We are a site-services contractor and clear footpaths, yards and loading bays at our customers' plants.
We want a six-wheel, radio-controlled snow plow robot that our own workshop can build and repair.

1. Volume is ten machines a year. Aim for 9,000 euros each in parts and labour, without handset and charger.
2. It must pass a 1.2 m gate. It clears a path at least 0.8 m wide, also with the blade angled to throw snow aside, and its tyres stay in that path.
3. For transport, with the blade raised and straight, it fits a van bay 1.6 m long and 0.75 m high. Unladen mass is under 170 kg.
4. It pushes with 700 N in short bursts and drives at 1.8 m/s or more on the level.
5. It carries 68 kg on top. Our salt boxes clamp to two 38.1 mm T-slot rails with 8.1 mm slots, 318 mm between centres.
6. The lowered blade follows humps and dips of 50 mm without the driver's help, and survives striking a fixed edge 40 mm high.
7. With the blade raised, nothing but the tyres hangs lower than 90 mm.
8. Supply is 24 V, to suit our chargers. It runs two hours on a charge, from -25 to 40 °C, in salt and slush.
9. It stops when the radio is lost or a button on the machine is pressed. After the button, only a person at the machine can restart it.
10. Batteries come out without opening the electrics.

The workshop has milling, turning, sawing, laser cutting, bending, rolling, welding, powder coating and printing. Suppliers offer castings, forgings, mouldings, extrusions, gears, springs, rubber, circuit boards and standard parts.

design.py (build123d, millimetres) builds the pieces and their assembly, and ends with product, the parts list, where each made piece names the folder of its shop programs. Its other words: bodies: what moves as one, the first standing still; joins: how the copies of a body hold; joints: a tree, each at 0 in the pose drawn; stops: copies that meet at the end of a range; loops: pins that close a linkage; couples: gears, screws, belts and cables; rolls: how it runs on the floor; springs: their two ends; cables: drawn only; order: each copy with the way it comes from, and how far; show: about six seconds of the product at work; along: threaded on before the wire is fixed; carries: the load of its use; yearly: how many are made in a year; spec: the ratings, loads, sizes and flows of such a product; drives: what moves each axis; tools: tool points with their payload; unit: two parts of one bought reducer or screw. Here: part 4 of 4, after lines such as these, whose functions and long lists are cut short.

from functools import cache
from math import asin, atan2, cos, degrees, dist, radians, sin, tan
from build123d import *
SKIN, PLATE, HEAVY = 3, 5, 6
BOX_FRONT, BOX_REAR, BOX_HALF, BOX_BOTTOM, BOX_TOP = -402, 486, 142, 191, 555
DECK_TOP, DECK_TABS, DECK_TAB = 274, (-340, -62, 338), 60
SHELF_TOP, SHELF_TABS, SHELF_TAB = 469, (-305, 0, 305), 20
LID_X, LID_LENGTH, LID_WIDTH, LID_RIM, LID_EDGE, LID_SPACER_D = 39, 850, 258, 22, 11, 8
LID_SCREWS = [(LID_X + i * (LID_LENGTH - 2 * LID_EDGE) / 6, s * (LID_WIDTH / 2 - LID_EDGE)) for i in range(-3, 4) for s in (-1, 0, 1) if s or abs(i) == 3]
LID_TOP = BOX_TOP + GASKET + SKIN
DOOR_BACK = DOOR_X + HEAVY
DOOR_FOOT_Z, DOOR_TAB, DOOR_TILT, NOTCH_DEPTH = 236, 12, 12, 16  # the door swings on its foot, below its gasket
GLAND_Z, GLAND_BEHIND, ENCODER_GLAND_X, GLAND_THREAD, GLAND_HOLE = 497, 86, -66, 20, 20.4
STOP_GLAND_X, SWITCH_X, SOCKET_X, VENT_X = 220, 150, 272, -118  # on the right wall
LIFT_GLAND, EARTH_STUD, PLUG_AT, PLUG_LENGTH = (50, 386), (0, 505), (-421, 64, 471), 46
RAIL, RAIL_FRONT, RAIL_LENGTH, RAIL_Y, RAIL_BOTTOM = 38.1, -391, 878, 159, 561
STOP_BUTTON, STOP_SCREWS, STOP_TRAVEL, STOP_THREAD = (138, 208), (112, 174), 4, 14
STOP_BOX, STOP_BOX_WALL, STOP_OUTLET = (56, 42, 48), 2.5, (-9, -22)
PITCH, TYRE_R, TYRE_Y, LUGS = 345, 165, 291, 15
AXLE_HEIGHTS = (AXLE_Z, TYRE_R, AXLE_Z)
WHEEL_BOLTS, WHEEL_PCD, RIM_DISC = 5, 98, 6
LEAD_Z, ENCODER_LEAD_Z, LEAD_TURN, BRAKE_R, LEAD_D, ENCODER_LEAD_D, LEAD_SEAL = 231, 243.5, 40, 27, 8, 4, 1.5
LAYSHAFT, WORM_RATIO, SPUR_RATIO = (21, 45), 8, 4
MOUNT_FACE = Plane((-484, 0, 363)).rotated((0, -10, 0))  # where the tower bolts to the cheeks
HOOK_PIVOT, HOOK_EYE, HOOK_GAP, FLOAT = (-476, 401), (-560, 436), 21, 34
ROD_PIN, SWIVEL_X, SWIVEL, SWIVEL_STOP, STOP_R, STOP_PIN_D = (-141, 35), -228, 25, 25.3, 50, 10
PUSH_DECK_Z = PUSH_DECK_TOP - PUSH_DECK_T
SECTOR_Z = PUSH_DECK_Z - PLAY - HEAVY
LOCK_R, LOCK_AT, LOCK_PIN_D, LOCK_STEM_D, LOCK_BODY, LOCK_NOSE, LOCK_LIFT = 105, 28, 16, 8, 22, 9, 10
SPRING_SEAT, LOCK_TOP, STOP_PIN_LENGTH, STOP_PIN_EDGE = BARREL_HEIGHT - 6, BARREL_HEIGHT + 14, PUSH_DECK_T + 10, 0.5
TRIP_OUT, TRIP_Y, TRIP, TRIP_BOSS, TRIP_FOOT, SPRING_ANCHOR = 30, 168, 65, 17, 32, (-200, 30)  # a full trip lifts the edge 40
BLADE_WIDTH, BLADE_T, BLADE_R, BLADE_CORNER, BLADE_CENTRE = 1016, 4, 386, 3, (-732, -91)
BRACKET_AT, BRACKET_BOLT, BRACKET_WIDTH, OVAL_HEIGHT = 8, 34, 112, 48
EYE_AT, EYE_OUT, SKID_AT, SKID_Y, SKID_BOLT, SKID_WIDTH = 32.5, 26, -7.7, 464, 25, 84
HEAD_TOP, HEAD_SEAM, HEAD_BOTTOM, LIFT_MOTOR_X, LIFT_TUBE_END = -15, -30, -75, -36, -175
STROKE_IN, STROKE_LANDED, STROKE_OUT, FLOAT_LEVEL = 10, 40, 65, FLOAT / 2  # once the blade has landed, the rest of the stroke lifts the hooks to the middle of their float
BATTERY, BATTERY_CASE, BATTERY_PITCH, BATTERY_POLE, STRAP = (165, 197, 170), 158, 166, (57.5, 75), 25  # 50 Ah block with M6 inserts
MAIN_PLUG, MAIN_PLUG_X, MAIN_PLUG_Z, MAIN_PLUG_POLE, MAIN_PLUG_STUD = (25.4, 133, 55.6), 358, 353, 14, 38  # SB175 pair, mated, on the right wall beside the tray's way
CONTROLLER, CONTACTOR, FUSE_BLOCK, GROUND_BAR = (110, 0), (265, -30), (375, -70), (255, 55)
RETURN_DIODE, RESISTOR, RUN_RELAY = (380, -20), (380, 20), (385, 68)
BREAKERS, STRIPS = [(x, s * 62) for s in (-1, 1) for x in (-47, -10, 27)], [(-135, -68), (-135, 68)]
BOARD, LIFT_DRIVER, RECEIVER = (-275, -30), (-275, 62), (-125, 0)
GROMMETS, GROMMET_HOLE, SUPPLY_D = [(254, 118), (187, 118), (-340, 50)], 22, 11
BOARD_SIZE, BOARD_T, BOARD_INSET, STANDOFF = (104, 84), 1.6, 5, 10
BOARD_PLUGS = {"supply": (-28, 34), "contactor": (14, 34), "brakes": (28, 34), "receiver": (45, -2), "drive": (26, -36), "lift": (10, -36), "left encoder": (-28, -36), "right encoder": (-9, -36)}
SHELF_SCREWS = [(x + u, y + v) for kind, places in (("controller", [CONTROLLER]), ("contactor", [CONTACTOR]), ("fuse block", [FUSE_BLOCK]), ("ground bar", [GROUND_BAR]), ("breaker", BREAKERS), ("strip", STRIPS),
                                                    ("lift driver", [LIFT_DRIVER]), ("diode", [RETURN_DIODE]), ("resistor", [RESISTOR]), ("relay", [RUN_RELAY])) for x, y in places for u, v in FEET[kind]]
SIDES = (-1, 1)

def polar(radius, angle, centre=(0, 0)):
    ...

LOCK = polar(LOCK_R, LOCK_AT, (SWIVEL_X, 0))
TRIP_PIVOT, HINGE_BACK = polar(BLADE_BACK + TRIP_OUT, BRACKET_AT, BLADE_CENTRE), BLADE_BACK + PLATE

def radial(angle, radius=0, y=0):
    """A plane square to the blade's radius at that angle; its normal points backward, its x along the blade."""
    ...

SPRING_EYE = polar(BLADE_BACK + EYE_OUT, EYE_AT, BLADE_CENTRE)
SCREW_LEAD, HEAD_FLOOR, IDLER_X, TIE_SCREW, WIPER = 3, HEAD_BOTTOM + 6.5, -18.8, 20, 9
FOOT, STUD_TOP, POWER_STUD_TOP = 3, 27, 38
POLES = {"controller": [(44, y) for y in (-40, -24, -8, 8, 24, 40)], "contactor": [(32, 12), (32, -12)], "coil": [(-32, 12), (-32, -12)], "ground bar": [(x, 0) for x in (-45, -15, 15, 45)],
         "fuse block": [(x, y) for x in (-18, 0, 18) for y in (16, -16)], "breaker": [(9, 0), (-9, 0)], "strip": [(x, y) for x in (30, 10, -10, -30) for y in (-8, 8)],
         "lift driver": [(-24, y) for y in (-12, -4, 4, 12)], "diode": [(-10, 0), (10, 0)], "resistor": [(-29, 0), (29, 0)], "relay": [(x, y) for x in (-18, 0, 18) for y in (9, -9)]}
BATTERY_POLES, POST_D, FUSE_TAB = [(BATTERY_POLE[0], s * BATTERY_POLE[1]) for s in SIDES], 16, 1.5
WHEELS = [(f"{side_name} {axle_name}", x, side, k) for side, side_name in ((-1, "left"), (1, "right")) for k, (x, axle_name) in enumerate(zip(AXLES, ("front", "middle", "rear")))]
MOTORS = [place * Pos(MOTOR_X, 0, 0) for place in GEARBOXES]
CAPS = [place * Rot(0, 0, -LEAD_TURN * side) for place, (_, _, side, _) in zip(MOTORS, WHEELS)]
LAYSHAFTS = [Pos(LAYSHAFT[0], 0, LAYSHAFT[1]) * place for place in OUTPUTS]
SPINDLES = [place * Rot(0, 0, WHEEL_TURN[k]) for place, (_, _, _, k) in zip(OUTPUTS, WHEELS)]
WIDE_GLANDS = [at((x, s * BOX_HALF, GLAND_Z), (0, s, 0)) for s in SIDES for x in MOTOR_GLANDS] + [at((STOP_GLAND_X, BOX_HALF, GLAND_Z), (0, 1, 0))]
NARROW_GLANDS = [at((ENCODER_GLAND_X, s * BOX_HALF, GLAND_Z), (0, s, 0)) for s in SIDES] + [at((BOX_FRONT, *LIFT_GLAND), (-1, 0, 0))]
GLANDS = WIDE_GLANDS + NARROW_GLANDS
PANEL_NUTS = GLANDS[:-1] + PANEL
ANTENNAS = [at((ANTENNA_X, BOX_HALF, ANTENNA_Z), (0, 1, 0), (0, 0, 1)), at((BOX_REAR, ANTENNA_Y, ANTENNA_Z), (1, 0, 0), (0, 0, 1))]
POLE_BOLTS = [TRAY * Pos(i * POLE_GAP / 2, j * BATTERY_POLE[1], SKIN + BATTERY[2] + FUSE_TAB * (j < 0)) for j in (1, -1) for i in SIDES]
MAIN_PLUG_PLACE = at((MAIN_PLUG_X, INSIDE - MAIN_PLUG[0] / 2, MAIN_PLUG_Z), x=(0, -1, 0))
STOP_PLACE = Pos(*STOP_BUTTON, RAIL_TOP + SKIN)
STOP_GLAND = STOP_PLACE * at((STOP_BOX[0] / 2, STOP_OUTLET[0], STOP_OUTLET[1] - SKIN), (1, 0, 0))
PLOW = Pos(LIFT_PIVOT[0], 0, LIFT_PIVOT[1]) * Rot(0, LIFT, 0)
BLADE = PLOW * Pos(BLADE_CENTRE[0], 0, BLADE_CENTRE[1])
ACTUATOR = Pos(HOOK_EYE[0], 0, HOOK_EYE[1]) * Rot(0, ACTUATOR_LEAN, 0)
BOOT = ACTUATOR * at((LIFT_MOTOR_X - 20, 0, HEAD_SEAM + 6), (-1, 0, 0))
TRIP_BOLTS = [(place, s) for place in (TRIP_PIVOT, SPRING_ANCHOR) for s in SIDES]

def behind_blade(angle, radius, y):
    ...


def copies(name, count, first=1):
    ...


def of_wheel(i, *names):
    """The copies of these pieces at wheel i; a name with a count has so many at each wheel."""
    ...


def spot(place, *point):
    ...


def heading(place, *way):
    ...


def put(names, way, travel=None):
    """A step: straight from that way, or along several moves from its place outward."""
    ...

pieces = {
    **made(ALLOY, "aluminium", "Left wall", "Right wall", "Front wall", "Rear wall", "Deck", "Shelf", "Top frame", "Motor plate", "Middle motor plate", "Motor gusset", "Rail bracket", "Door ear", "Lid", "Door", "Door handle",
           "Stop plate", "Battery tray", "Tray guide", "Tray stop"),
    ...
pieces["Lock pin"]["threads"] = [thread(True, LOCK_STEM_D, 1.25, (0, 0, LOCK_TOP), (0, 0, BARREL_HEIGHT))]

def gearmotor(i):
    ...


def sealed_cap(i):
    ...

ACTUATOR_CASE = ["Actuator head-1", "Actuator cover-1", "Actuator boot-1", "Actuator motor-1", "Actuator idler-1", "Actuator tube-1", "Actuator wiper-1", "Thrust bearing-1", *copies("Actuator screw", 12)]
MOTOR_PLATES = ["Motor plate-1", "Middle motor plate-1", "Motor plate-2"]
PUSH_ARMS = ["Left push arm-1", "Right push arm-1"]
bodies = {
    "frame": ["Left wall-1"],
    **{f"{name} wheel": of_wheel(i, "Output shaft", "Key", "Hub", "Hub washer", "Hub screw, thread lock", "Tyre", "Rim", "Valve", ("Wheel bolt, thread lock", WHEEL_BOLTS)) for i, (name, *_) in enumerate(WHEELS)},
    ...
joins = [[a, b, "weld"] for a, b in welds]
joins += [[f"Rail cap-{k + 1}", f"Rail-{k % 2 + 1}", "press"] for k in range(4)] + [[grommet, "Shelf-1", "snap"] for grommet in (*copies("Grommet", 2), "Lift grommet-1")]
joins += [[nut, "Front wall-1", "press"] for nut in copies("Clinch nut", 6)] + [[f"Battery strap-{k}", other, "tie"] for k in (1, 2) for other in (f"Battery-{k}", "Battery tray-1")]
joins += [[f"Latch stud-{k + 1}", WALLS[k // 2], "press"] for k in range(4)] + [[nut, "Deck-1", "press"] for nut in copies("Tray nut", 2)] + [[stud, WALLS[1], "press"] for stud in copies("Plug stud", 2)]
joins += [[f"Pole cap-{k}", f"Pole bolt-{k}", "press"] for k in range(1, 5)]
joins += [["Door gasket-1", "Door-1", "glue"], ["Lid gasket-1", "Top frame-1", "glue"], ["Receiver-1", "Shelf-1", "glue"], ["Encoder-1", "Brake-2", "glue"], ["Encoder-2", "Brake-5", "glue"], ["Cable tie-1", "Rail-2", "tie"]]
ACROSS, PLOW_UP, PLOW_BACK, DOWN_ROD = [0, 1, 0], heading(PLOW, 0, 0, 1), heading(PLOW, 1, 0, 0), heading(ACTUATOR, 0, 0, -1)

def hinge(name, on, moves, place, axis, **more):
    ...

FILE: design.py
# The latches, the door, the battery tray and the key switch are worked by hand; they are drawn shut and have no joints
joints = [
    *(hinge(f"{name} wheel", "frame", f"{name} wheel", (x, side * TYRE_Y, AXLE_HEIGHTS[k]), ACROSS) for name, x, side, k in WHEELS),
    *(hinge(f"{name} layshaft", "frame", f"{name} layshaft", spot(place, 0, 0, 0), ACROSS) for (name, *_), place in zip(WHEELS, LAYSHAFTS)),
    *(hinge(f"{name} rotor", "frame", f"{name} rotor", spot(place, 0, 0, 138), [0, 0, 1]) for (name, *_), place in zip(WHEELS, MOTORS)),
    {"name": "emergency stop", "type": "slide", "on": "frame", "moves": "stop button", "at": spot(STOP_PLACE, 0, 0, 22), "axis": [0, 0, -1], "range": [0, STOP_TRAVEL],
     "holds_by": ["Stop button-1", "Stop button collar-1"]},
    # With the blade down, the float lets its edge follow the ground 55 or more each way: a change of grade of 11%.
    hinge("float", "frame", "hooks", (HOOK_PIVOT[0], 0, HOOK_PIVOT[1]), ACROSS, range=[0, FLOAT], after={"lift stroke": STROKE_LANDED}, holds_by="load"),
    # The actuator swings and the push frame turns as the stroke and the float move them; neither is given a range of its own
    hinge("actuator swing", "hooks", "actuator", spot(ACTUATOR, 0, 0, 0), ACROSS),
    # The stroke is run with the hooks on their stop, as over a dip; on level ground its last 25 mm lift the hooks instead
    {"name": "lift stroke", "type": "slide", "on": "actuator", "moves": "rod", "at": spot(ACTUATOR, 0, 0, LIFT_TUBE_END), "axis": DOWN_ROD, "range": [-STROKE_IN, STROKE_OUT], "after": {"float": 0}},
    hinge("lead screw", "actuator", "lead screw", spot(ACTUATOR, 0, 0, HEAD_BOTTOM), DOWN_ROD),
    hinge("blade lift", "frame", "push frame", spot(PLOW, 0, 0, 0), ACROSS),
    {"name": "swivel lock", "type": "slide", "on": "push frame", "moves": "lock pin", "at": spot(PLOW, *LOCK, PUSH_DECK_Z), "axis": PLOW_UP, "range": [0, LOCK_LIFT]},
    # The pin locks the swivel straight and at 25 degrees each way; at a stop pin it is still within the chamfer of its hole.
    hinge("blade swivel", "push frame", "swivel", spot(PLOW, SWIVEL_X, 0, SECTOR_Z), PLOW_UP, range=[-SWIVEL_STOP, SWIVEL_STOP], after={"swivel lock": LOCK_LIFT}, holds_by=["Lock pin-1", "Sector plate-1"]),
    hinge("blade trip", "swivel", "blade", spot(PLOW, TRIP_PIVOT[0], 0, TRIP_PIVOT[1]), [0, -1, 0], range=[0, TRIP]),
]

UP, DOWN, AHEAD, BEHIND = (0, 0, 1), (0, 0, -1), (-1, 0, 0), (1, 0, 0)


def aside(side, sign=1):
    return 0, side * sign, 0


def times(way, length):
    return [round(v * length, 3) for v in way]


def inside_nut(name, place):
    """A lock nut comes down through the top frame and goes on from inside."""
    x, y, _ = spot(place, 0, 0, -PLATE - 24)
    return put(name, [times(heading(place, 0, 0, -1), 24), (max(-330, min(x, 400)) - x, -y, 0), times(UP, 100)])


def with_encoder(i, side):
    """The cap comes off a middle motor for its encoder."""
    return {"group": f"motor {i + 1}", "steps": [{"put": gearmotor(i)}, put(f"Encoder-{i // 3 + 1}", UP, 30), put(sealed_cap(i)[:3], UP, 50), put(sealed_cap(i)[3:], UP, 30)]}, put(f"@motor {i + 1}", aside(side), 200)


MOUNT_AHEAD, MOUNT_UP = heading(MOUNT_FACE.location, -1, 0, 0), heading(MOUNT_FACE.location, 0, 0, 1)


def off_blade(angle, sign):
    return heading(behind_blade(angle, 0, 0), 0, 0, sign)


# Each steel weldment is powder coated between its last weld and its first bolt, which the steps leave out
order = [
    {"put": ["Left wall-1"]}, put(copies("Latch stud", 2), aside(1), 30),
    {"group": "deck", "steps": [{"put": ["Deck-1"]}, put(copies("Tray nut", 2), DOWN, 20), put(copies("Tray guide", 2), UP, 20), put("Tray stop-1", UP, 20)]}, put("@deck", aside(1), 30), put("Shelf-1", aside(1), 30),
    {"group": "right wall", "steps": [{"put": ["Right wall-1"]}, put(copies("Latch stud", 2, 3), aside(-1), 30), put(copies("Plug stud", 2), aside(1), 50)]}, put("@right wall", aside(1), 50),
    put(MOTOR_PLATES, DOWN, 110),
    {"group": "front wall", "steps": [{"put": ["Front wall-1"]}, put(copies("Clinch nut", 6), BEHIND, 20)]}, put("@front wall", AHEAD, 30), put("Rear wall-1", BEHIND, 30), put("Top frame-1", UP, 30),
    *(put(copies("Motor gusset", 3, first) + copies("Motor gusset", 3, first + 6) + copies("Rail bracket", 3, first) + [f"Door ear-{k}"], aside(side), 100) for side, first, k in ((-1, 1, 1), (1, 4, 2))),
    {"group": "nose", "steps": [{"put": ["Nose plate-1"]}, put(copies("Nose lug", 2), AHEAD, 30)]}, put("@nose", AHEAD, 50), put(copies("Nose screw, thread lock", 6), AHEAD, 60),
    put("Earth seal-1", AHEAD, 60), put("Earth bolt-1", AHEAD, 60), put("Earth nut-1", [times(BEHIND, 60), times(UP, 100)]),
    *(put(name, heading(place, 0, 0, 1), 100) for name, place in zip(copies("Gland", len(WIDE_GLANDS)) + copies("Signal gland", len(NARROW_GLANDS)), GLANDS)),
    put(["Main switch-1", "Charge socket-1", "Vent-1", "Antenna-1"], aside(1), 100), put("Antenna-2", BEHIND, 60),
    *(inside_nut(f"Panel nut-{k + 1}", place) for k, place in enumerate(PANEL_NUTS)), *(inside_nut(f"Antenna nut-{k + 1}", place) for k, place in enumerate(ANTENNAS)),
    put(copies("Grommet", 2), [times(UP, 14), times(aside(-1), 50), times(UP, 100)]), put("Lift grommet-1", UP, 120), put(["Drive controller-1", "Controller logic-1", "Controller terminals-1", "Controller fan-1"], UP, 120),
    put(["Contactor-1", "Return diode-1", "Precharge resistor-1", "Run relay-1", "Fuse block-1", "Ground bar-1", *copies("Breaker", 6), *copies("Terminal strip", 2), "Lift driver-1", "Receiver-1"], UP, 120),
    put(copies("Shelf screw, thread lock", len(SHELF_SCREWS)), UP, 120), put(copies("Standoff", 4), UP, 120), put("Control board-1", UP, 120), put(copies("Board screw, thread lock", 4), UP, 120),
    *(step for k, side in ((1, -1), (2, 1)) for step in (
        {"group": f"rail {k}", "steps": [{"put": [f"Rail-{k}"]}, *(put(nut, BEHIND, 950) for nut in copies("T-nut", 3, 3 * k - 2) + copies("T-nut", 2 * (k - 1), 7)),
                                         put(f"Rail cap-{k}", AHEAD, 30), put(f"Rail cap-{k + 2}", BEHIND, 30)]}, put(f"@rail {k}", UP, 30))),
    put(copies("Rail screw, thread lock", 6), [times(DOWN, 30)]),
    {"group": "stop", "steps": [{"put": ["Stop plate-1"]}, put(["Stop button-1", "Stop button collar-1"], UP, 60), put(["Stop box-1", "Stop box gland-1"], DOWN, 30),
                                put("Stop button contacts-1", DOWN, 60), put("Stop box lid-1", DOWN, 20)]},
    put("@stop", UP, 80), put(copies("Rail screw, thread lock", 2, 7), UP, 60),
    {"put": ["Cable tie-1"], "in_place": "tied"},
    *(step for i, (name, _, side, k) in enumerate(WHEELS) for step in (
        *(with_encoder(i, side) if k == 1 else [put(gearmotor(i) + sealed_cap(i), aside(side), 200)]), put(of_wheel(i, ("Gearbox screw, thread lock", 4)), [times(BEHIND, 30), times(aside(side), 150)]),
        put(of_wheel(i, "Key"), [times(heading(SPINDLES[i], 1, 0, 0), 10), times(aside(side), 80)]), put(of_wheel(i, "Hub"), aside(side), 80),
        put(of_wheel(i, "Hub washer"), aside(side), 40), put(of_wheel(i, "Hub screw, thread lock"), aside(side), 40))),
    *(step for i, (name, _, side, k) in enumerate(WHEELS) for step in (put(of_wheel(i, "Tyre", "Rim", "Valve"), aside(side), 130), put(of_wheel(i, ("Wheel bolt, thread lock", WHEEL_BOLTS)), aside(side), 80))),
    {"group": "cheek frame", "steps": [{"put": ["Cross tube-1"]}, put("Left cheek-1", aside(-1), 30), put("Right cheek-1", aside(1), 30), put(copies("Hook lug", 2), MOUNT_UP, 30)]},
    put("@cheek frame", AHEAD, 80),
    *(step for side, first in ((-1, 1), (1, 3)) for step in (put(copies("Cheek bolt", 2, first)[:1], [times(aside(side, -1), 40), (0, 0, 40), times(AHEAD, 150)]),
                                                             put(copies("Cheek bolt", 2, first)[1:], [times(aside(side, -1), 40), times(AHEAD, 150)]),
                                                             put(copies("Cheek nut", 2, first), [times(aside(side), 25), times(UP, 250)]))),
    {"group": "tower", "steps": [{"put": ["Tower plate-1"]}, put("Tower bar-1", AHEAD, 30), put("Tower tube-1", BEHIND, 30), put("Left tower side-1", aside(-1), 30), put("Right tower side-1", aside(1), 30),
                                 put("Thrust bolt-1", AHEAD, 150), put("Thrust nut-1", BEHIND, 150), put("Thrust jam nut-1", BEHIND, 60), put("Thrust foot-1", BEHIND, 60)]},
    put("@tower", AHEAD, 150), put(copies("Tower bolt", 4), MOUNT_AHEAD, 80), put(copies("Tower nut", 4), [times(MOUNT_AHEAD, -18), times(MOUNT_UP, 300)]),
    {"group": "push frame", "steps": [
        {"put": ["Push deck-1"]}, put(copies("Stop pin", 2) + ["Lock barrel-1"], PLOW_UP, 60), put(copies("Rod lug", 2), PLOW_UP, 60), put(PUSH_ARMS, PLOW_UP, 60),
        put("Lock spring-1", times(PLOW_UP, -1), 60), put("Lock pin-1", times(PLOW_UP, -1), 80), put("Lock knob-1", PLOW_UP, 40),
        {"group": "swivel", "steps": [{"put": ["Swivel tube-1"]}, put("Sector plate-1", PLOW_UP, 30), put(copies("Swivel ear", 4) + copies("Trip stop", 2), PLOW_UP, 60)]},
        put("@swivel", times(PLOW_UP, -1), 120), put("Swivel sleeve-1", times(PLOW_UP, -1), 60), put("Swivel washer-1", times(PLOW_UP, -1), 60), put("Swivel bolt-1", PLOW_UP, 80), put("Swivel nut-1", times(PLOW_UP, -1), 60)]},
    put("@push frame", times(PLOW_BACK, -1), 120),
    *(step for k, side in ((1, -1), (2, 1)) for step in (*(put(f"{name}-{k}", [times(aside(side, -1), 12), times(DOWN, 100)]) for name in ("Pivot sleeve", "Lift washer")),
                                                         put(f"Lift bolt-{k}", [times(aside(side, -1), 50), times(DOWN, 100)]),
                                                         put(f"Pivot spacer-{k}", aside(side), 100), put(f"Lift nut-{k}", aside(side), 80))),
    put(ACTUATOR_CASE + ["Lead screw-1", "Actuator rod-1"], times(DOWN_ROD, -1), 500), put("Actuator bolt-2", aside(-1), 250),
    *(put(name, [times(aside(1), 10), times(PLOW_BACK, 40), times(aside(1), 200)]) for name in ("Actuator washer-2", "Actuator nut-2")),
    {"group": "hooks", "steps": [{"put": ["Hook bridge-1"]}, put("Float hook-1", aside(-1), 30), put("Float hook-2", aside(1), 30)]}, put("@hooks", MOUNT_UP, 300),
    put("Hook sleeve-1", aside(-1), 250), put("Hook washer-1", aside(-1), 250), put("Hook bolt-1", aside(-1), 250), put("Hook washer-2", aside(1), 250), put("Hook nut-1", aside(1), 250),
    put("Actuator bolt-1", aside(-1), 250), put("Actuator washer-1", aside(1), 250), put("Actuator nut-1", aside(1), 250), put(["Lift plug black-1", "Lift plug red-1"], UP, 200),
    {"group": "blade", "steps": [
        {"put": ["Blade-1"]},
        *(step for k in (1, 2) for step in ({"group": f"hinge bracket {k}", "steps": [{"put": [f"Hinge plate-{k}"]}, put(f"Trip lug-{k}", off_blade(BRACKET_AT, 1), 30)]}, put(f"@hinge bracket {k}", off_blade(BRACKET_AT, 1), 60))),
        put(copies("Oval plate", 2), off_blade(BRACKET_AT, -1), 150), put(copies("Blade bolt", 4), off_blade(BRACKET_AT, 1), 100), put(copies("Blade nut", 4), off_blade(BRACKET_AT, -1), 150),
        put(copies("Skid", 2), off_blade(SKID_AT, 1), 60), put(copies("Skid bolt", 4), off_blade(SKID_AT, -1), 150), put(copies("Skid nut", 4), [times(off_blade(SKID_AT, 1), 25), (80, 0, 80)]),
        *(step for k in (1, 2) for step in ({"group": f"eye {k}", "steps": [{"put": [f"Eye bolt-{k}"]}, put(f"Eye jam nut-{k}", off_blade(EYE_AT, -1), 50)]}, put(f"@eye {k}", off_blade(EYE_AT, 1), 80))),
        put(copies("Eye nut", 2), off_blade(EYE_AT, -1), 150)]},
    put("@blade", times(PLOW_BACK, -1), 120),
    *(step for k, (_, side) in enumerate(TRIP_BOLTS) for step in (
        *(put(name, aside(side), 400) for name in (f"Trip sleeve-{k + 1}", f"Trip washer-{2 * k + 1}", f"Trip bolt-{k + 1}")),
        *(put(name, [times(aside(side, -1), move), times(PLOW_UP, 60), times(UP, 300)]) for name, move in ((f"Trip washer-{2 * k + 2}", 24), (f"Trip nut-{k + 1}", 21))))),
    put(copies("Trip spring", 2), UP, 300),  # each is stretched 32 with a puller and hooked on
    *(put(names, [times(aside(-1), 40), times(BEHIND, 250)]) for names in ("Battery socket-1", copies("Plug nut", 2))),
    {"group": "batteries", "steps": [
        {"put": ["Battery tray-1"]},
        *(step for k in (1, 2) for step in (put(f"Battery-{k}", UP, 100), {"put": [f"Battery strap-{k}"], "in_place": "threaded"})),
        put("Link fuse-1", UP, 30), put(copies("Pole bolt", 4), UP, 30), put(copies("Pole cap", 4), UP, 30)]},
    put("@batteries", BEHIND, 550), put(copies("Tray screw", 2), [times(UP, 20), times(BEHIND, 150)]), put("Battery plug-1", [times(BEHIND, 30), times(aside(-1), 35), times(BEHIND, 130)]),
    # The latches are fitted beforehand and stand open while the door is hooked in and swung shut; drawn shut, they follow it here
    {"group": "door", "steps": [{"put": ["Door-1"]}, put("Door handle-1", BEHIND, 20), put("Door gasket-1", AHEAD, 20)]},
    {**put("@door", [times(UP, NOTCH_DEPTH + 2), times(BEHIND, 60)]), "turn": {"at": [DOOR_BACK, 0, DOOR_FOOT_Z], "axis": ACROSS, "angle": DOOR_TILT}},
    *(step for k, side in ((1, -1), (2, 1)) for step in (put([f"Door latch-{k}", f"Latch grip-{k}"], aside(side), 100), put(copies("Latch nut", 2, 2 * k - 1), aside(side), 100))),
    put("Lid gasket-1", UP, 100), put(copies("Lid spacer", len(LID_SCREWS)), UP, 100), put("Lid-1", UP, 100), put(copies("Lid screw", len(LID_SCREWS)), UP, 100),
]

RED, DARK, GREY = "#b02020 rubber", "black rubber", "#8d8b88 rubber"
STUD_Z, POWER_Z, BOARD_TOP, POLE_Z = SHELF_TOP + STUD_TOP, SHELF_TOP + POWER_STUD_TOP, SHELF_TOP + STANDOFF + BOARD_T, DECK_TOP + SKIN + BATTERY[2] - 4.5


def lead(d, finish, *corners, carried=0):
    """A cable along straight runs, bent to 3.2 diameters at each corner; its last corners may ride on the actuator."""
    points = [Vector(corner) for corner in corners]
    ways = [(b - a).normalized() for a, b in zip(points, points[1:])]
    stations = [(0, points[0], ways[0])]
    for k, (before, after) in enumerate(zip(ways, ways[1:]), 1):
        radius, half = 3.2 * d, radians(before.get_angle(after)) / 2
        middle = points[k] + (after - before).normalized() * radius * (1 / cos(half) - 1)
        stations += [(k, points[k] - before * radius * tan(half), before), (k, middle, (before + after).normalized()), (k, points[k] + after * radius * tan(half), after)]
    stations.append((len(ways), points[-1], ways[-1]))
    return {"d": d, "finish": finish, "through": [["actuator" if k >= len(points) - carried else "frame", [round(v, 2) for v in point], [round(v, 4) for v in way]] for k, point, way in stations]}


def pole(kind, place, k, z=STUD_Z):
    u, v = POLES[kind][k]
    return place[0] + u, place[1] + v, z


def plug(name):
    return BOARD[0] + BOARD_PLUGS[name][0], BOARD[1] + BOARD_PLUGS[name][1], BOARD_TOP


def over(point, z):
    return point[0], point[1], z


def jumper(d, finish, a, b, z, *through):
    """Up from one terminal, across at that height, and down to the other."""
    return lead(d, finish, a, over(a, z), *(over(point, z) for point in through), over(b, z), b)


def strip_pole(side, k, outer=False):
    """Poles from the rear: motor plus, motor minus, brake plus, brake minus. The motor cables take the outer row."""
    return pole("strip", STRIPS[side > 0], 2 * k + ((side > 0) == outer))


def cap_outlet(i, r, z):
    return spot(CAPS[i], r, 0, z)


def motor_cable(i):
    """The sheath from the motor to beside its terminal strip, or behind the breakers for the middle and rear motors, the four cores from there, and the feed of its breaker."""
    _, x, side, k = WHEELS[i]
    gland, way, z = x + GLAND_BEHIND, -1 if k else 1, 508 + 6 * k
    end = STRIPS[0][0] - 62 * way + 130 * (k > 0), side * (100, 94, 103)[k], 504 + 8 * k
    sheath = lead(LEAD_D, DARK, cap_outlet(i, BRAKE_R, LEAD_Z), cap_outlet(i, 66, LEAD_Z), (gland - 6, side * 182, 448), (gland, side * 198, GLAND_Z), (gland, end[1], GLAND_Z), end)
    poles = [pole("breaker", BREAKERS[i], 0), *(strip_pole(side, n, True) for n in (1, 2, 3))]
    cores = [lead(d, finish, end, (end[0] + 12 * way, *end[1:]), over(to, z), to) for to, (d, finish) in zip(poles, ((3, RED), (3, DARK), (1.6, GREY), (1.6, GREY)))]
    return [sheath, *cores, jumper(3, RED, strip_pole(side, 0, True), pole("breaker", BREAKERS[i], 1), 506 + 4 * k)]


def encoder_cable(i, name):
    end, side = plug(name), WHEELS[i][2]
    return lead(ENCODER_LEAD_D, GREY, cap_outlet(i, BRAKE_R, ENCODER_LEAD_Z), cap_outlet(i, 58, ENCODER_LEAD_Z), (18, side * 166, 442), (ENCODER_GLAND_X, side * 184, GLAND_Z),
                (ENCODER_GLAND_X, side * 116, GLAND_Z), (-190, side * 116, 514), over(end, 516), end)

def battery_lead(finish, side, *corners):
    """From a battery's post along the top of the pair, and down into the upper or lower pole of the plug."""
    end, x = spot(MAIN_PLUG_PLACE, 0, MAIN_PLUG[1] / 2, side * MAIN_PLUG_POLE), BOX_REAR - 23
    return lead(SUPPLY_D, finish, *((*corner, POLE_Z) for corner in corners), (x, corners[-1][1], POLE_Z), (x, *end[1:]), end)


def supply_lead(finish, side, grommet, end):
    """From the socket on the wall up through the shelf, beside the tray's way."""
    start = spot(MAIN_PLUG_PLACE, 0, -MAIN_PLUG[1] / 2, side * MAIN_PLUG_POLE)
    return lead(SUPPLY_D, finish, start, over(grommet, start[2]), over(grommet, SUPPLY_Z), over(end, SUPPLY_Z), end)


def stop_cable():
    """Two cores in one sheath, from the contact block out of its box, along the rail and through its gland."""
    start, corner, tie_y = spot(STOP_GLAND, 0, 0, 20 - STOP_BOX[0] / 2), spot(STOP_GLAND, 0, 0, 26), RAIL_Y + RAIL / 2 + 3.3
    z = RAIL_BOTTOM + RAIL / 2
    return lead(6, DARK, start, corner, (STOP_GLAND_X - 11, tie_y, z), (STOP_GLAND_X + 36, tie_y, z), (STOP_GLAND_X, 200, 528), (STOP_GLAND_X, 200, GLAND_Z), STOP_CORES)


def from_panel(finish, x, y, end, z, *through):
    return lead(2.5, finish, (x, y, GLAND_Z), (x, 98, GLAND_Z), (x, 84, z), *(over(point, z) for point in through), over(end, z), end)


def coax(place, end, *corners):
    return lead(2, DARK, spot(place, 0, 0, -13), spot(place, 0, 0, -28), *corners, over(end, corners[-1][2]), end)


SUPPLY_Z, SWITCH_BACK, STOP_CORES = 543, BOX_HALF - 26, (STOP_GLAND_X, 118, GLAND_Z)
LINE, LOAD = (pole("contactor", CONTACTOR, k, POWER_Z) for k in (0, 1))
GROUNDS = [pole("ground bar", GROUND_BAR, k, POWER_Z) for k in range(4)]
FUSED = [pole("fuse block", FUSE_BLOCK, k) for k in range(6)]
LIFT_POLES = [pole("lift driver", LIFT_DRIVER, k, SHELF_TOP + 19) for k in range(4)]
COIL = [pole("coil", CONTACTOR, k) for k in (0, 1)]
RUN_IN, RUN_OUT, RUN_PLUS, RUN_MINUS, CHARGE_OUT, CHARGE_IN = (pole("relay", RUN_RELAY, k) for k in range(6))
MINUS_POST, PLUS_POST = (spot(place, 0, 0, 0)[:2] for place in POLE_BOLTS[:2])

# Supply rails
#   24 V, 120 A, 240 A peak: two 12 V 50 Ah batteries joined by the 250 A fuse, the plug behind the door, then the 250 A contactor; minus on the ground bar (35 mm2), to which the box is bonded (10 mm2).
#     The return diode across the contactor (10 mm2) takes the motors' braking current to the batteries when the contactor is open.
#   24 V, 5 A, stop circuit (1 mm2): fuse block, stop button, key switch, the run relay's first contact, then the control board. The key's start position pulls the relay in, and that contact holds it.
#     Stop button or key drops the relay, the contactor and the brakes' supply, and all stay off until the key is turned to start again.
#     The relay's second contact charges the drive controller through the 47 ohm resistor; the board closes the contactor two seconds later, and opens it if the radio fails or its stop channel is thrown.
#   24 V, 15 A, behind the contactor: lift driver (2.5 mm2).   24 V, 10 A, ahead of it: charge socket.
#   5 V, 0.3 A: the control board's regulator feeds its processor, the receiver and the encoders.
# Loads
#   Three left motors: channel 1 of the drive controller (60 A, 120 A peak), left terminal strip (150 A, 16 mm2), then for each motor a 40 A breaker, reset by hand, and a four-core cable (2 x 3.3 mm2 and 2 x 0.5 mm2).
#   Three right motors: channel 2, the right strip and the other three breakers likewise. 700 N on the blade takes 17 A a motor and 51 A a channel.
#   Six brakes, 0.28 A each: the control board's brake output, two poles of each strip, the thin cores of the motor cables.   Contactor coil, 0.4 A: the board's contactor output.
#   Two encoders on the middle motors: the board's encoder plugs, by the grey leads.
#   Lift actuator, 2.5 A, 6 A peak: lift driver (10 A), grey cable and plug pair; its limit switches are inside it.
#   Stop button: a two-core cable in the stop circuit.   Fan: part of the drive controller, which feeds it.
#   Receiver: the board's receiver plug; its two antennas stand outside the box. The board sends speed to the drive controller and the lift driver.
cables = [
    battery_lead(RED, 1, polar(POST_D / 2, 0, PLUS_POST)),
    battery_lead(DARK, -1, polar(POST_D / 2, -40, MINUS_POST), polar(44, -40, MINUS_POST)),
    supply_lead(RED, 1, GROMMETS[0], LINE), supply_lead(DARK, -1, GROMMETS[1], GROUNDS[1]),
    jumper(SUPPLY_D, RED, LOAD, pole("controller", CONTROLLER, 2), SUPPLY_Z),
    jumper(SUPPLY_D, DARK, GROUNDS[0], pole("controller", CONTROLLER, 3), SUPPLY_Z),
    jumper(6, RED, LOAD, pole("diode", RETURN_DIODE, 1), 529), jumper(6, RED, pole("diode", RETURN_DIODE, 0), LINE, 527),
    *(cable for side, first, second in zip(SIDES, (0, 5), (1, 4)) for cable in (
        jumper(8, RED, pole("controller", CONTROLLER, first), strip_pole(side, 0), 526, (-70, side * 42)),
        jumper(8, DARK, pole("controller", CONTROLLER, second), strip_pole(side, 1), 532, (-80, side * 26)),
        jumper(2, RED, plug("brakes"), strip_pole(side, 2), 508),
        jumper(2, DARK, plug("brakes"), strip_pole(side, 3), 505))),
    *(cable for i in range(len(WHEELS)) for cable in motor_cable(i)),
    encoder_cable(1, "left encoder"), encoder_cable(4, "right encoder"),
    jumper(2.5, RED, LINE, FUSED[0], 516), jumper(3.5, RED, LINE, FUSED[2], 519), jumper(3.5, RED, LOAD, FUSED[4], 522),
    stop_cable(),
    lead(2.5, RED, STOP_CORES, (STOP_GLAND_X, 98, GLAND_Z), (STOP_GLAND_X, 84, 514), (335, 84, 514), (335, -60, 511), over(FUSED[1], 511), FUSED[1]),
    lead(2.5, RED, STOP_CORES, (STOP_GLAND_X, 92, GLAND_Z), (SWITCH_X + 4, 92, GLAND_Z), (SWITCH_X + 4, SWITCH_BACK, GLAND_Z)),
    from_panel(RED, SWITCH_X, SWITCH_BACK, RUN_IN, 518), from_panel(RED, SWITCH_X - 4, SWITCH_BACK, RUN_PLUS, 522),
    jumper(2.5, RED, RUN_OUT, RUN_PLUS, 505), jumper(2.5, DARK, RUN_MINUS, GROUNDS[3], 516),
    jumper(2.5, RED, RUN_OUT, plug("supply"), 551, (330, 30), (-230, 8)), jumper(2.5, DARK, GROUNDS[3], plug("supply"), 554, (280, 34), (-230, 12)),
    jumper(2.5, RED, FUSED[1], CHARGE_IN, 508, (425, -78), (425, 40)), jumper(2.5, RED, CHARGE_OUT, pole("resistor", RESISTOR, 1), 512, (420, 60)), jumper(2.5, RED, pole("resistor", RESISTOR, 0), LOAD, 535),
    jumper(2.5, RED, plug("contactor"), COIL[0], 522, (170, 0)), jumper(2.5, DARK, plug("contactor"), COIL[1], 519, (170, -16)),
    from_panel(RED, SOCKET_X + 3, BOX_HALF - 24, FUSED[3], 539), from_panel(DARK, SOCKET_X - 3, BOX_HALF - 24, GROUNDS[2], 528),
    jumper(3.5, RED, FUSED[5], LIFT_POLES[0], 546, (360, -92), (-170, -92)), jumper(3.5, DARK, GROUNDS[2], LIFT_POLES[1], 553),
    jumper(3, GREY, plug("receiver"), (RECEIVER[0] - 15, RECEIVER[1], SHELF_TOP + 10), 501),
    jumper(3, GREY, plug("drive"), (CONTROLLER[0] - 46, CONTROLLER[1], SHELF_TOP + 19), 513, (-190, -25)),
    jumper(3, GREY, plug("lift"), (LIFT_DRIVER[0] + 25, LIFT_DRIVER[1], SHELF_TOP + 17), 512),
    coax(ANTENNAS[0], (RECEIVER[0] + 4, RECEIVER[1] + 8, SHELF_TOP + 13), (-188, 100, GLAND_Z), (-192, 30, GLAND_Z)),
    coax(ANTENNAS[1], (RECEIVER[0] + 12, RECEIVER[1], SHELF_TOP + 13), (430, 0, 532), (330, 12, 532), (185, -1, 532), (120, -1, 532), (60, 6, 532)),
    lead(6, "#3c8a3c rubber", (BOX_FRONT + 15, *EARTH_STUD), (-365, *EARTH_STUD), (-330, 24, 540), (-200, 50, 542), (130, 70, 542), (205, 72, 528), over(GROUNDS[1], 528), GROUNDS[1]),
    lead(4, GREY, (LIFT_POLES[2][0], LIFT_POLES[2][1] + 4, LIFT_POLES[2][2]), (LIFT_POLES[2][0], LIFT_POLES[2][1] + 4, 511), over(GROMMETS[2], 511), (*GROMMETS[2], LIFT_GLAND[1]), (BOX_FRONT - 40, *LIFT_GLAND),
         (-437, 33, 448), (-437, 33, 509), over(PLUG_AT, 509), over(PLUG_AT, PLUG_AT[2] + 1)),
    lead(4, GREY, over(PLUG_AT, PLUG_AT[2] - 1), over(PLUG_AT, 434), (-468, 54, 396), (-560, 44, 388), spot(ACTUATOR, -84, 30, HEAD_SEAM - 16), spot(BOOT, 0, 0, 32), spot(BOOT, 0, 0, -6), carried=3),
]

product = {
    "name": "Six-wheel radio-controlled snow plow robot",
    "yearly": 10,
    "pieces": pieces,
    "bodies": bodies,
    "joins": joins,
    "joints": joints,
    "loops": [{"between": ["rod", "push frame"], "at": spot(PLOW, ROD_PIN[0], 0, ROD_PIN[1]), "axis": ACROSS}],
    "stops": [{"joint": "float", "at": at_, "between": ["Float hook-1", "Cross tube-1"]} for at_ in (0, FLOAT)]
    + [{"joint": "blade swivel", "at": s * SWIVEL_STOP, "between": ["Sector plate-1", "Stop pin-1"]} for s in SIDES]
    + [{"joint": "blade trip", "at": 0, "between": ["Hinge plate-1", "Trip stop-1"]}, {"joint": "blade trip", "at": TRIP, "between": ["Hinge plate-1", "Swivel ear-1"]}]
    + [{"joint": "swivel lock", "at": 0, "between": ["Lock knob-1", "Lock barrel-1"]}, {"joint": "swivel lock", "at": LOCK_LIFT, "between": ["Lock pin-1", "Lock barrel-1"]}],
    "couples": [couple for i, (name, *_) in enumerate(WHEELS) for couple in (
        {"follows": f"{name} layshaft", "drive": f"{name} wheel", "ratio": -SPUR_RATIO, "between": of_wheel(i, "Layshaft", "Output shaft"), "unit": True},
        {"follows": f"{name} rotor", "drive": f"{name} layshaft", "ratio": WORM_RATIO, "between": of_wheel(i, "Worm", "Worm wheel"), "unit": True})]
    + [{"follows": "lead screw", "drive": "lift stroke", "ratio": -360 / SCREW_LEAD, "between": ["Lead screw-1", "Actuator rod-1"], "unit": True}],
    "springs": [{"copy": f"Trip spring-{k + 1}", "from": ["swivel", spot(PLOW, SPRING_ANCHOR[0], s * TRIP_Y, SPRING_ANCHOR[1])], "to": ["blade", spot(PLOW, SPRING_EYE[0], s * TRIP_Y, SPRING_EYE[1])]} for k, s in enumerate(SIDES)]
    + [{"copy": "Lock spring-1", "from": ["push frame", spot(PLOW, *LOCK, PUSH_DECK_Z + SPRING_SEAT)], "to": ["lock pin", spot(PLOW, *LOCK, PUSH_DECK_Z + LOCK_BODY)]}],
    # It steers by driving its two sides at different speeds; only its straight run is given here
    "rolls": {"along": list(AHEAD), "wheels": [[f"{name} wheel", f"Tyre-{i + 1}"] for i, (name, *_) in enumerate(WHEELS)]},
    # Wheels: 250 W through gears of 75% at 127 rpm; the peak is a third of a channel's 120 A. The lift holds by its self-locking screw.
    "drives": [{"joint": f"{name} wheel", "by": of_wheel(i, "Motor can", "Armature"), "rated": 14, "peak": 45, "speed": 762, "brake": True} for i, (name, *_) in enumerate(WHEELS)]
    + [{"joint": "lift stroke", "by": ["Actuator tube-1", "Actuator rod-1"], "rated": 1780, "peak": 2200, "speed": 8}],
    "tools": [{"on": "Lid-1", "at": [LID_X, 0, LID_TOP], "payload_kg": 68}],
    "carries": [{"on": copies("Rail", 2), "newtons": 670}],
    "cables": cables,
    "order": order,
    "show": [{"move": {"swivel lock": LOCK_LIFT}, "seconds": 0.3}, {"move": {"blade swivel": SWIVEL}, "seconds": 0.8}, {"move": {"swivel lock": 0}, "seconds": 0.3},
             {"move": {"lift stroke": STROKE_LANDED, "float": 0}, "seconds": 1}, {"move": {"lift stroke": STROKE_OUT, "float": FLOAT_LEVEL}, "seconds": 0.4}, {"move": {"roll": 900}, "seconds": 1.6},
             {"move": {"lift stroke": STROKE_LANDED, "float": 0}, "seconds": 0.3}, {"move": {"lift stroke": 0, "float": 0}, "seconds": 0.9}, {"move": {"roll": 0}, "seconds": 1.2}],
    "spec": {"grams": 140000, "size": [1425, BLADE_WIDTH, 645], "volts": 24, "watts": 400, "run_hours": 2, "use": "vehicle, outdoor", "celsius": [-25, 40],
             "loads": [{"on": "Blade-1", "newtons": 700, "way": list(BEHIND), "at": spot(BLADE * radial(BRACKET_AT, BLADE_R).location, 0, 0, 0)}]},
}
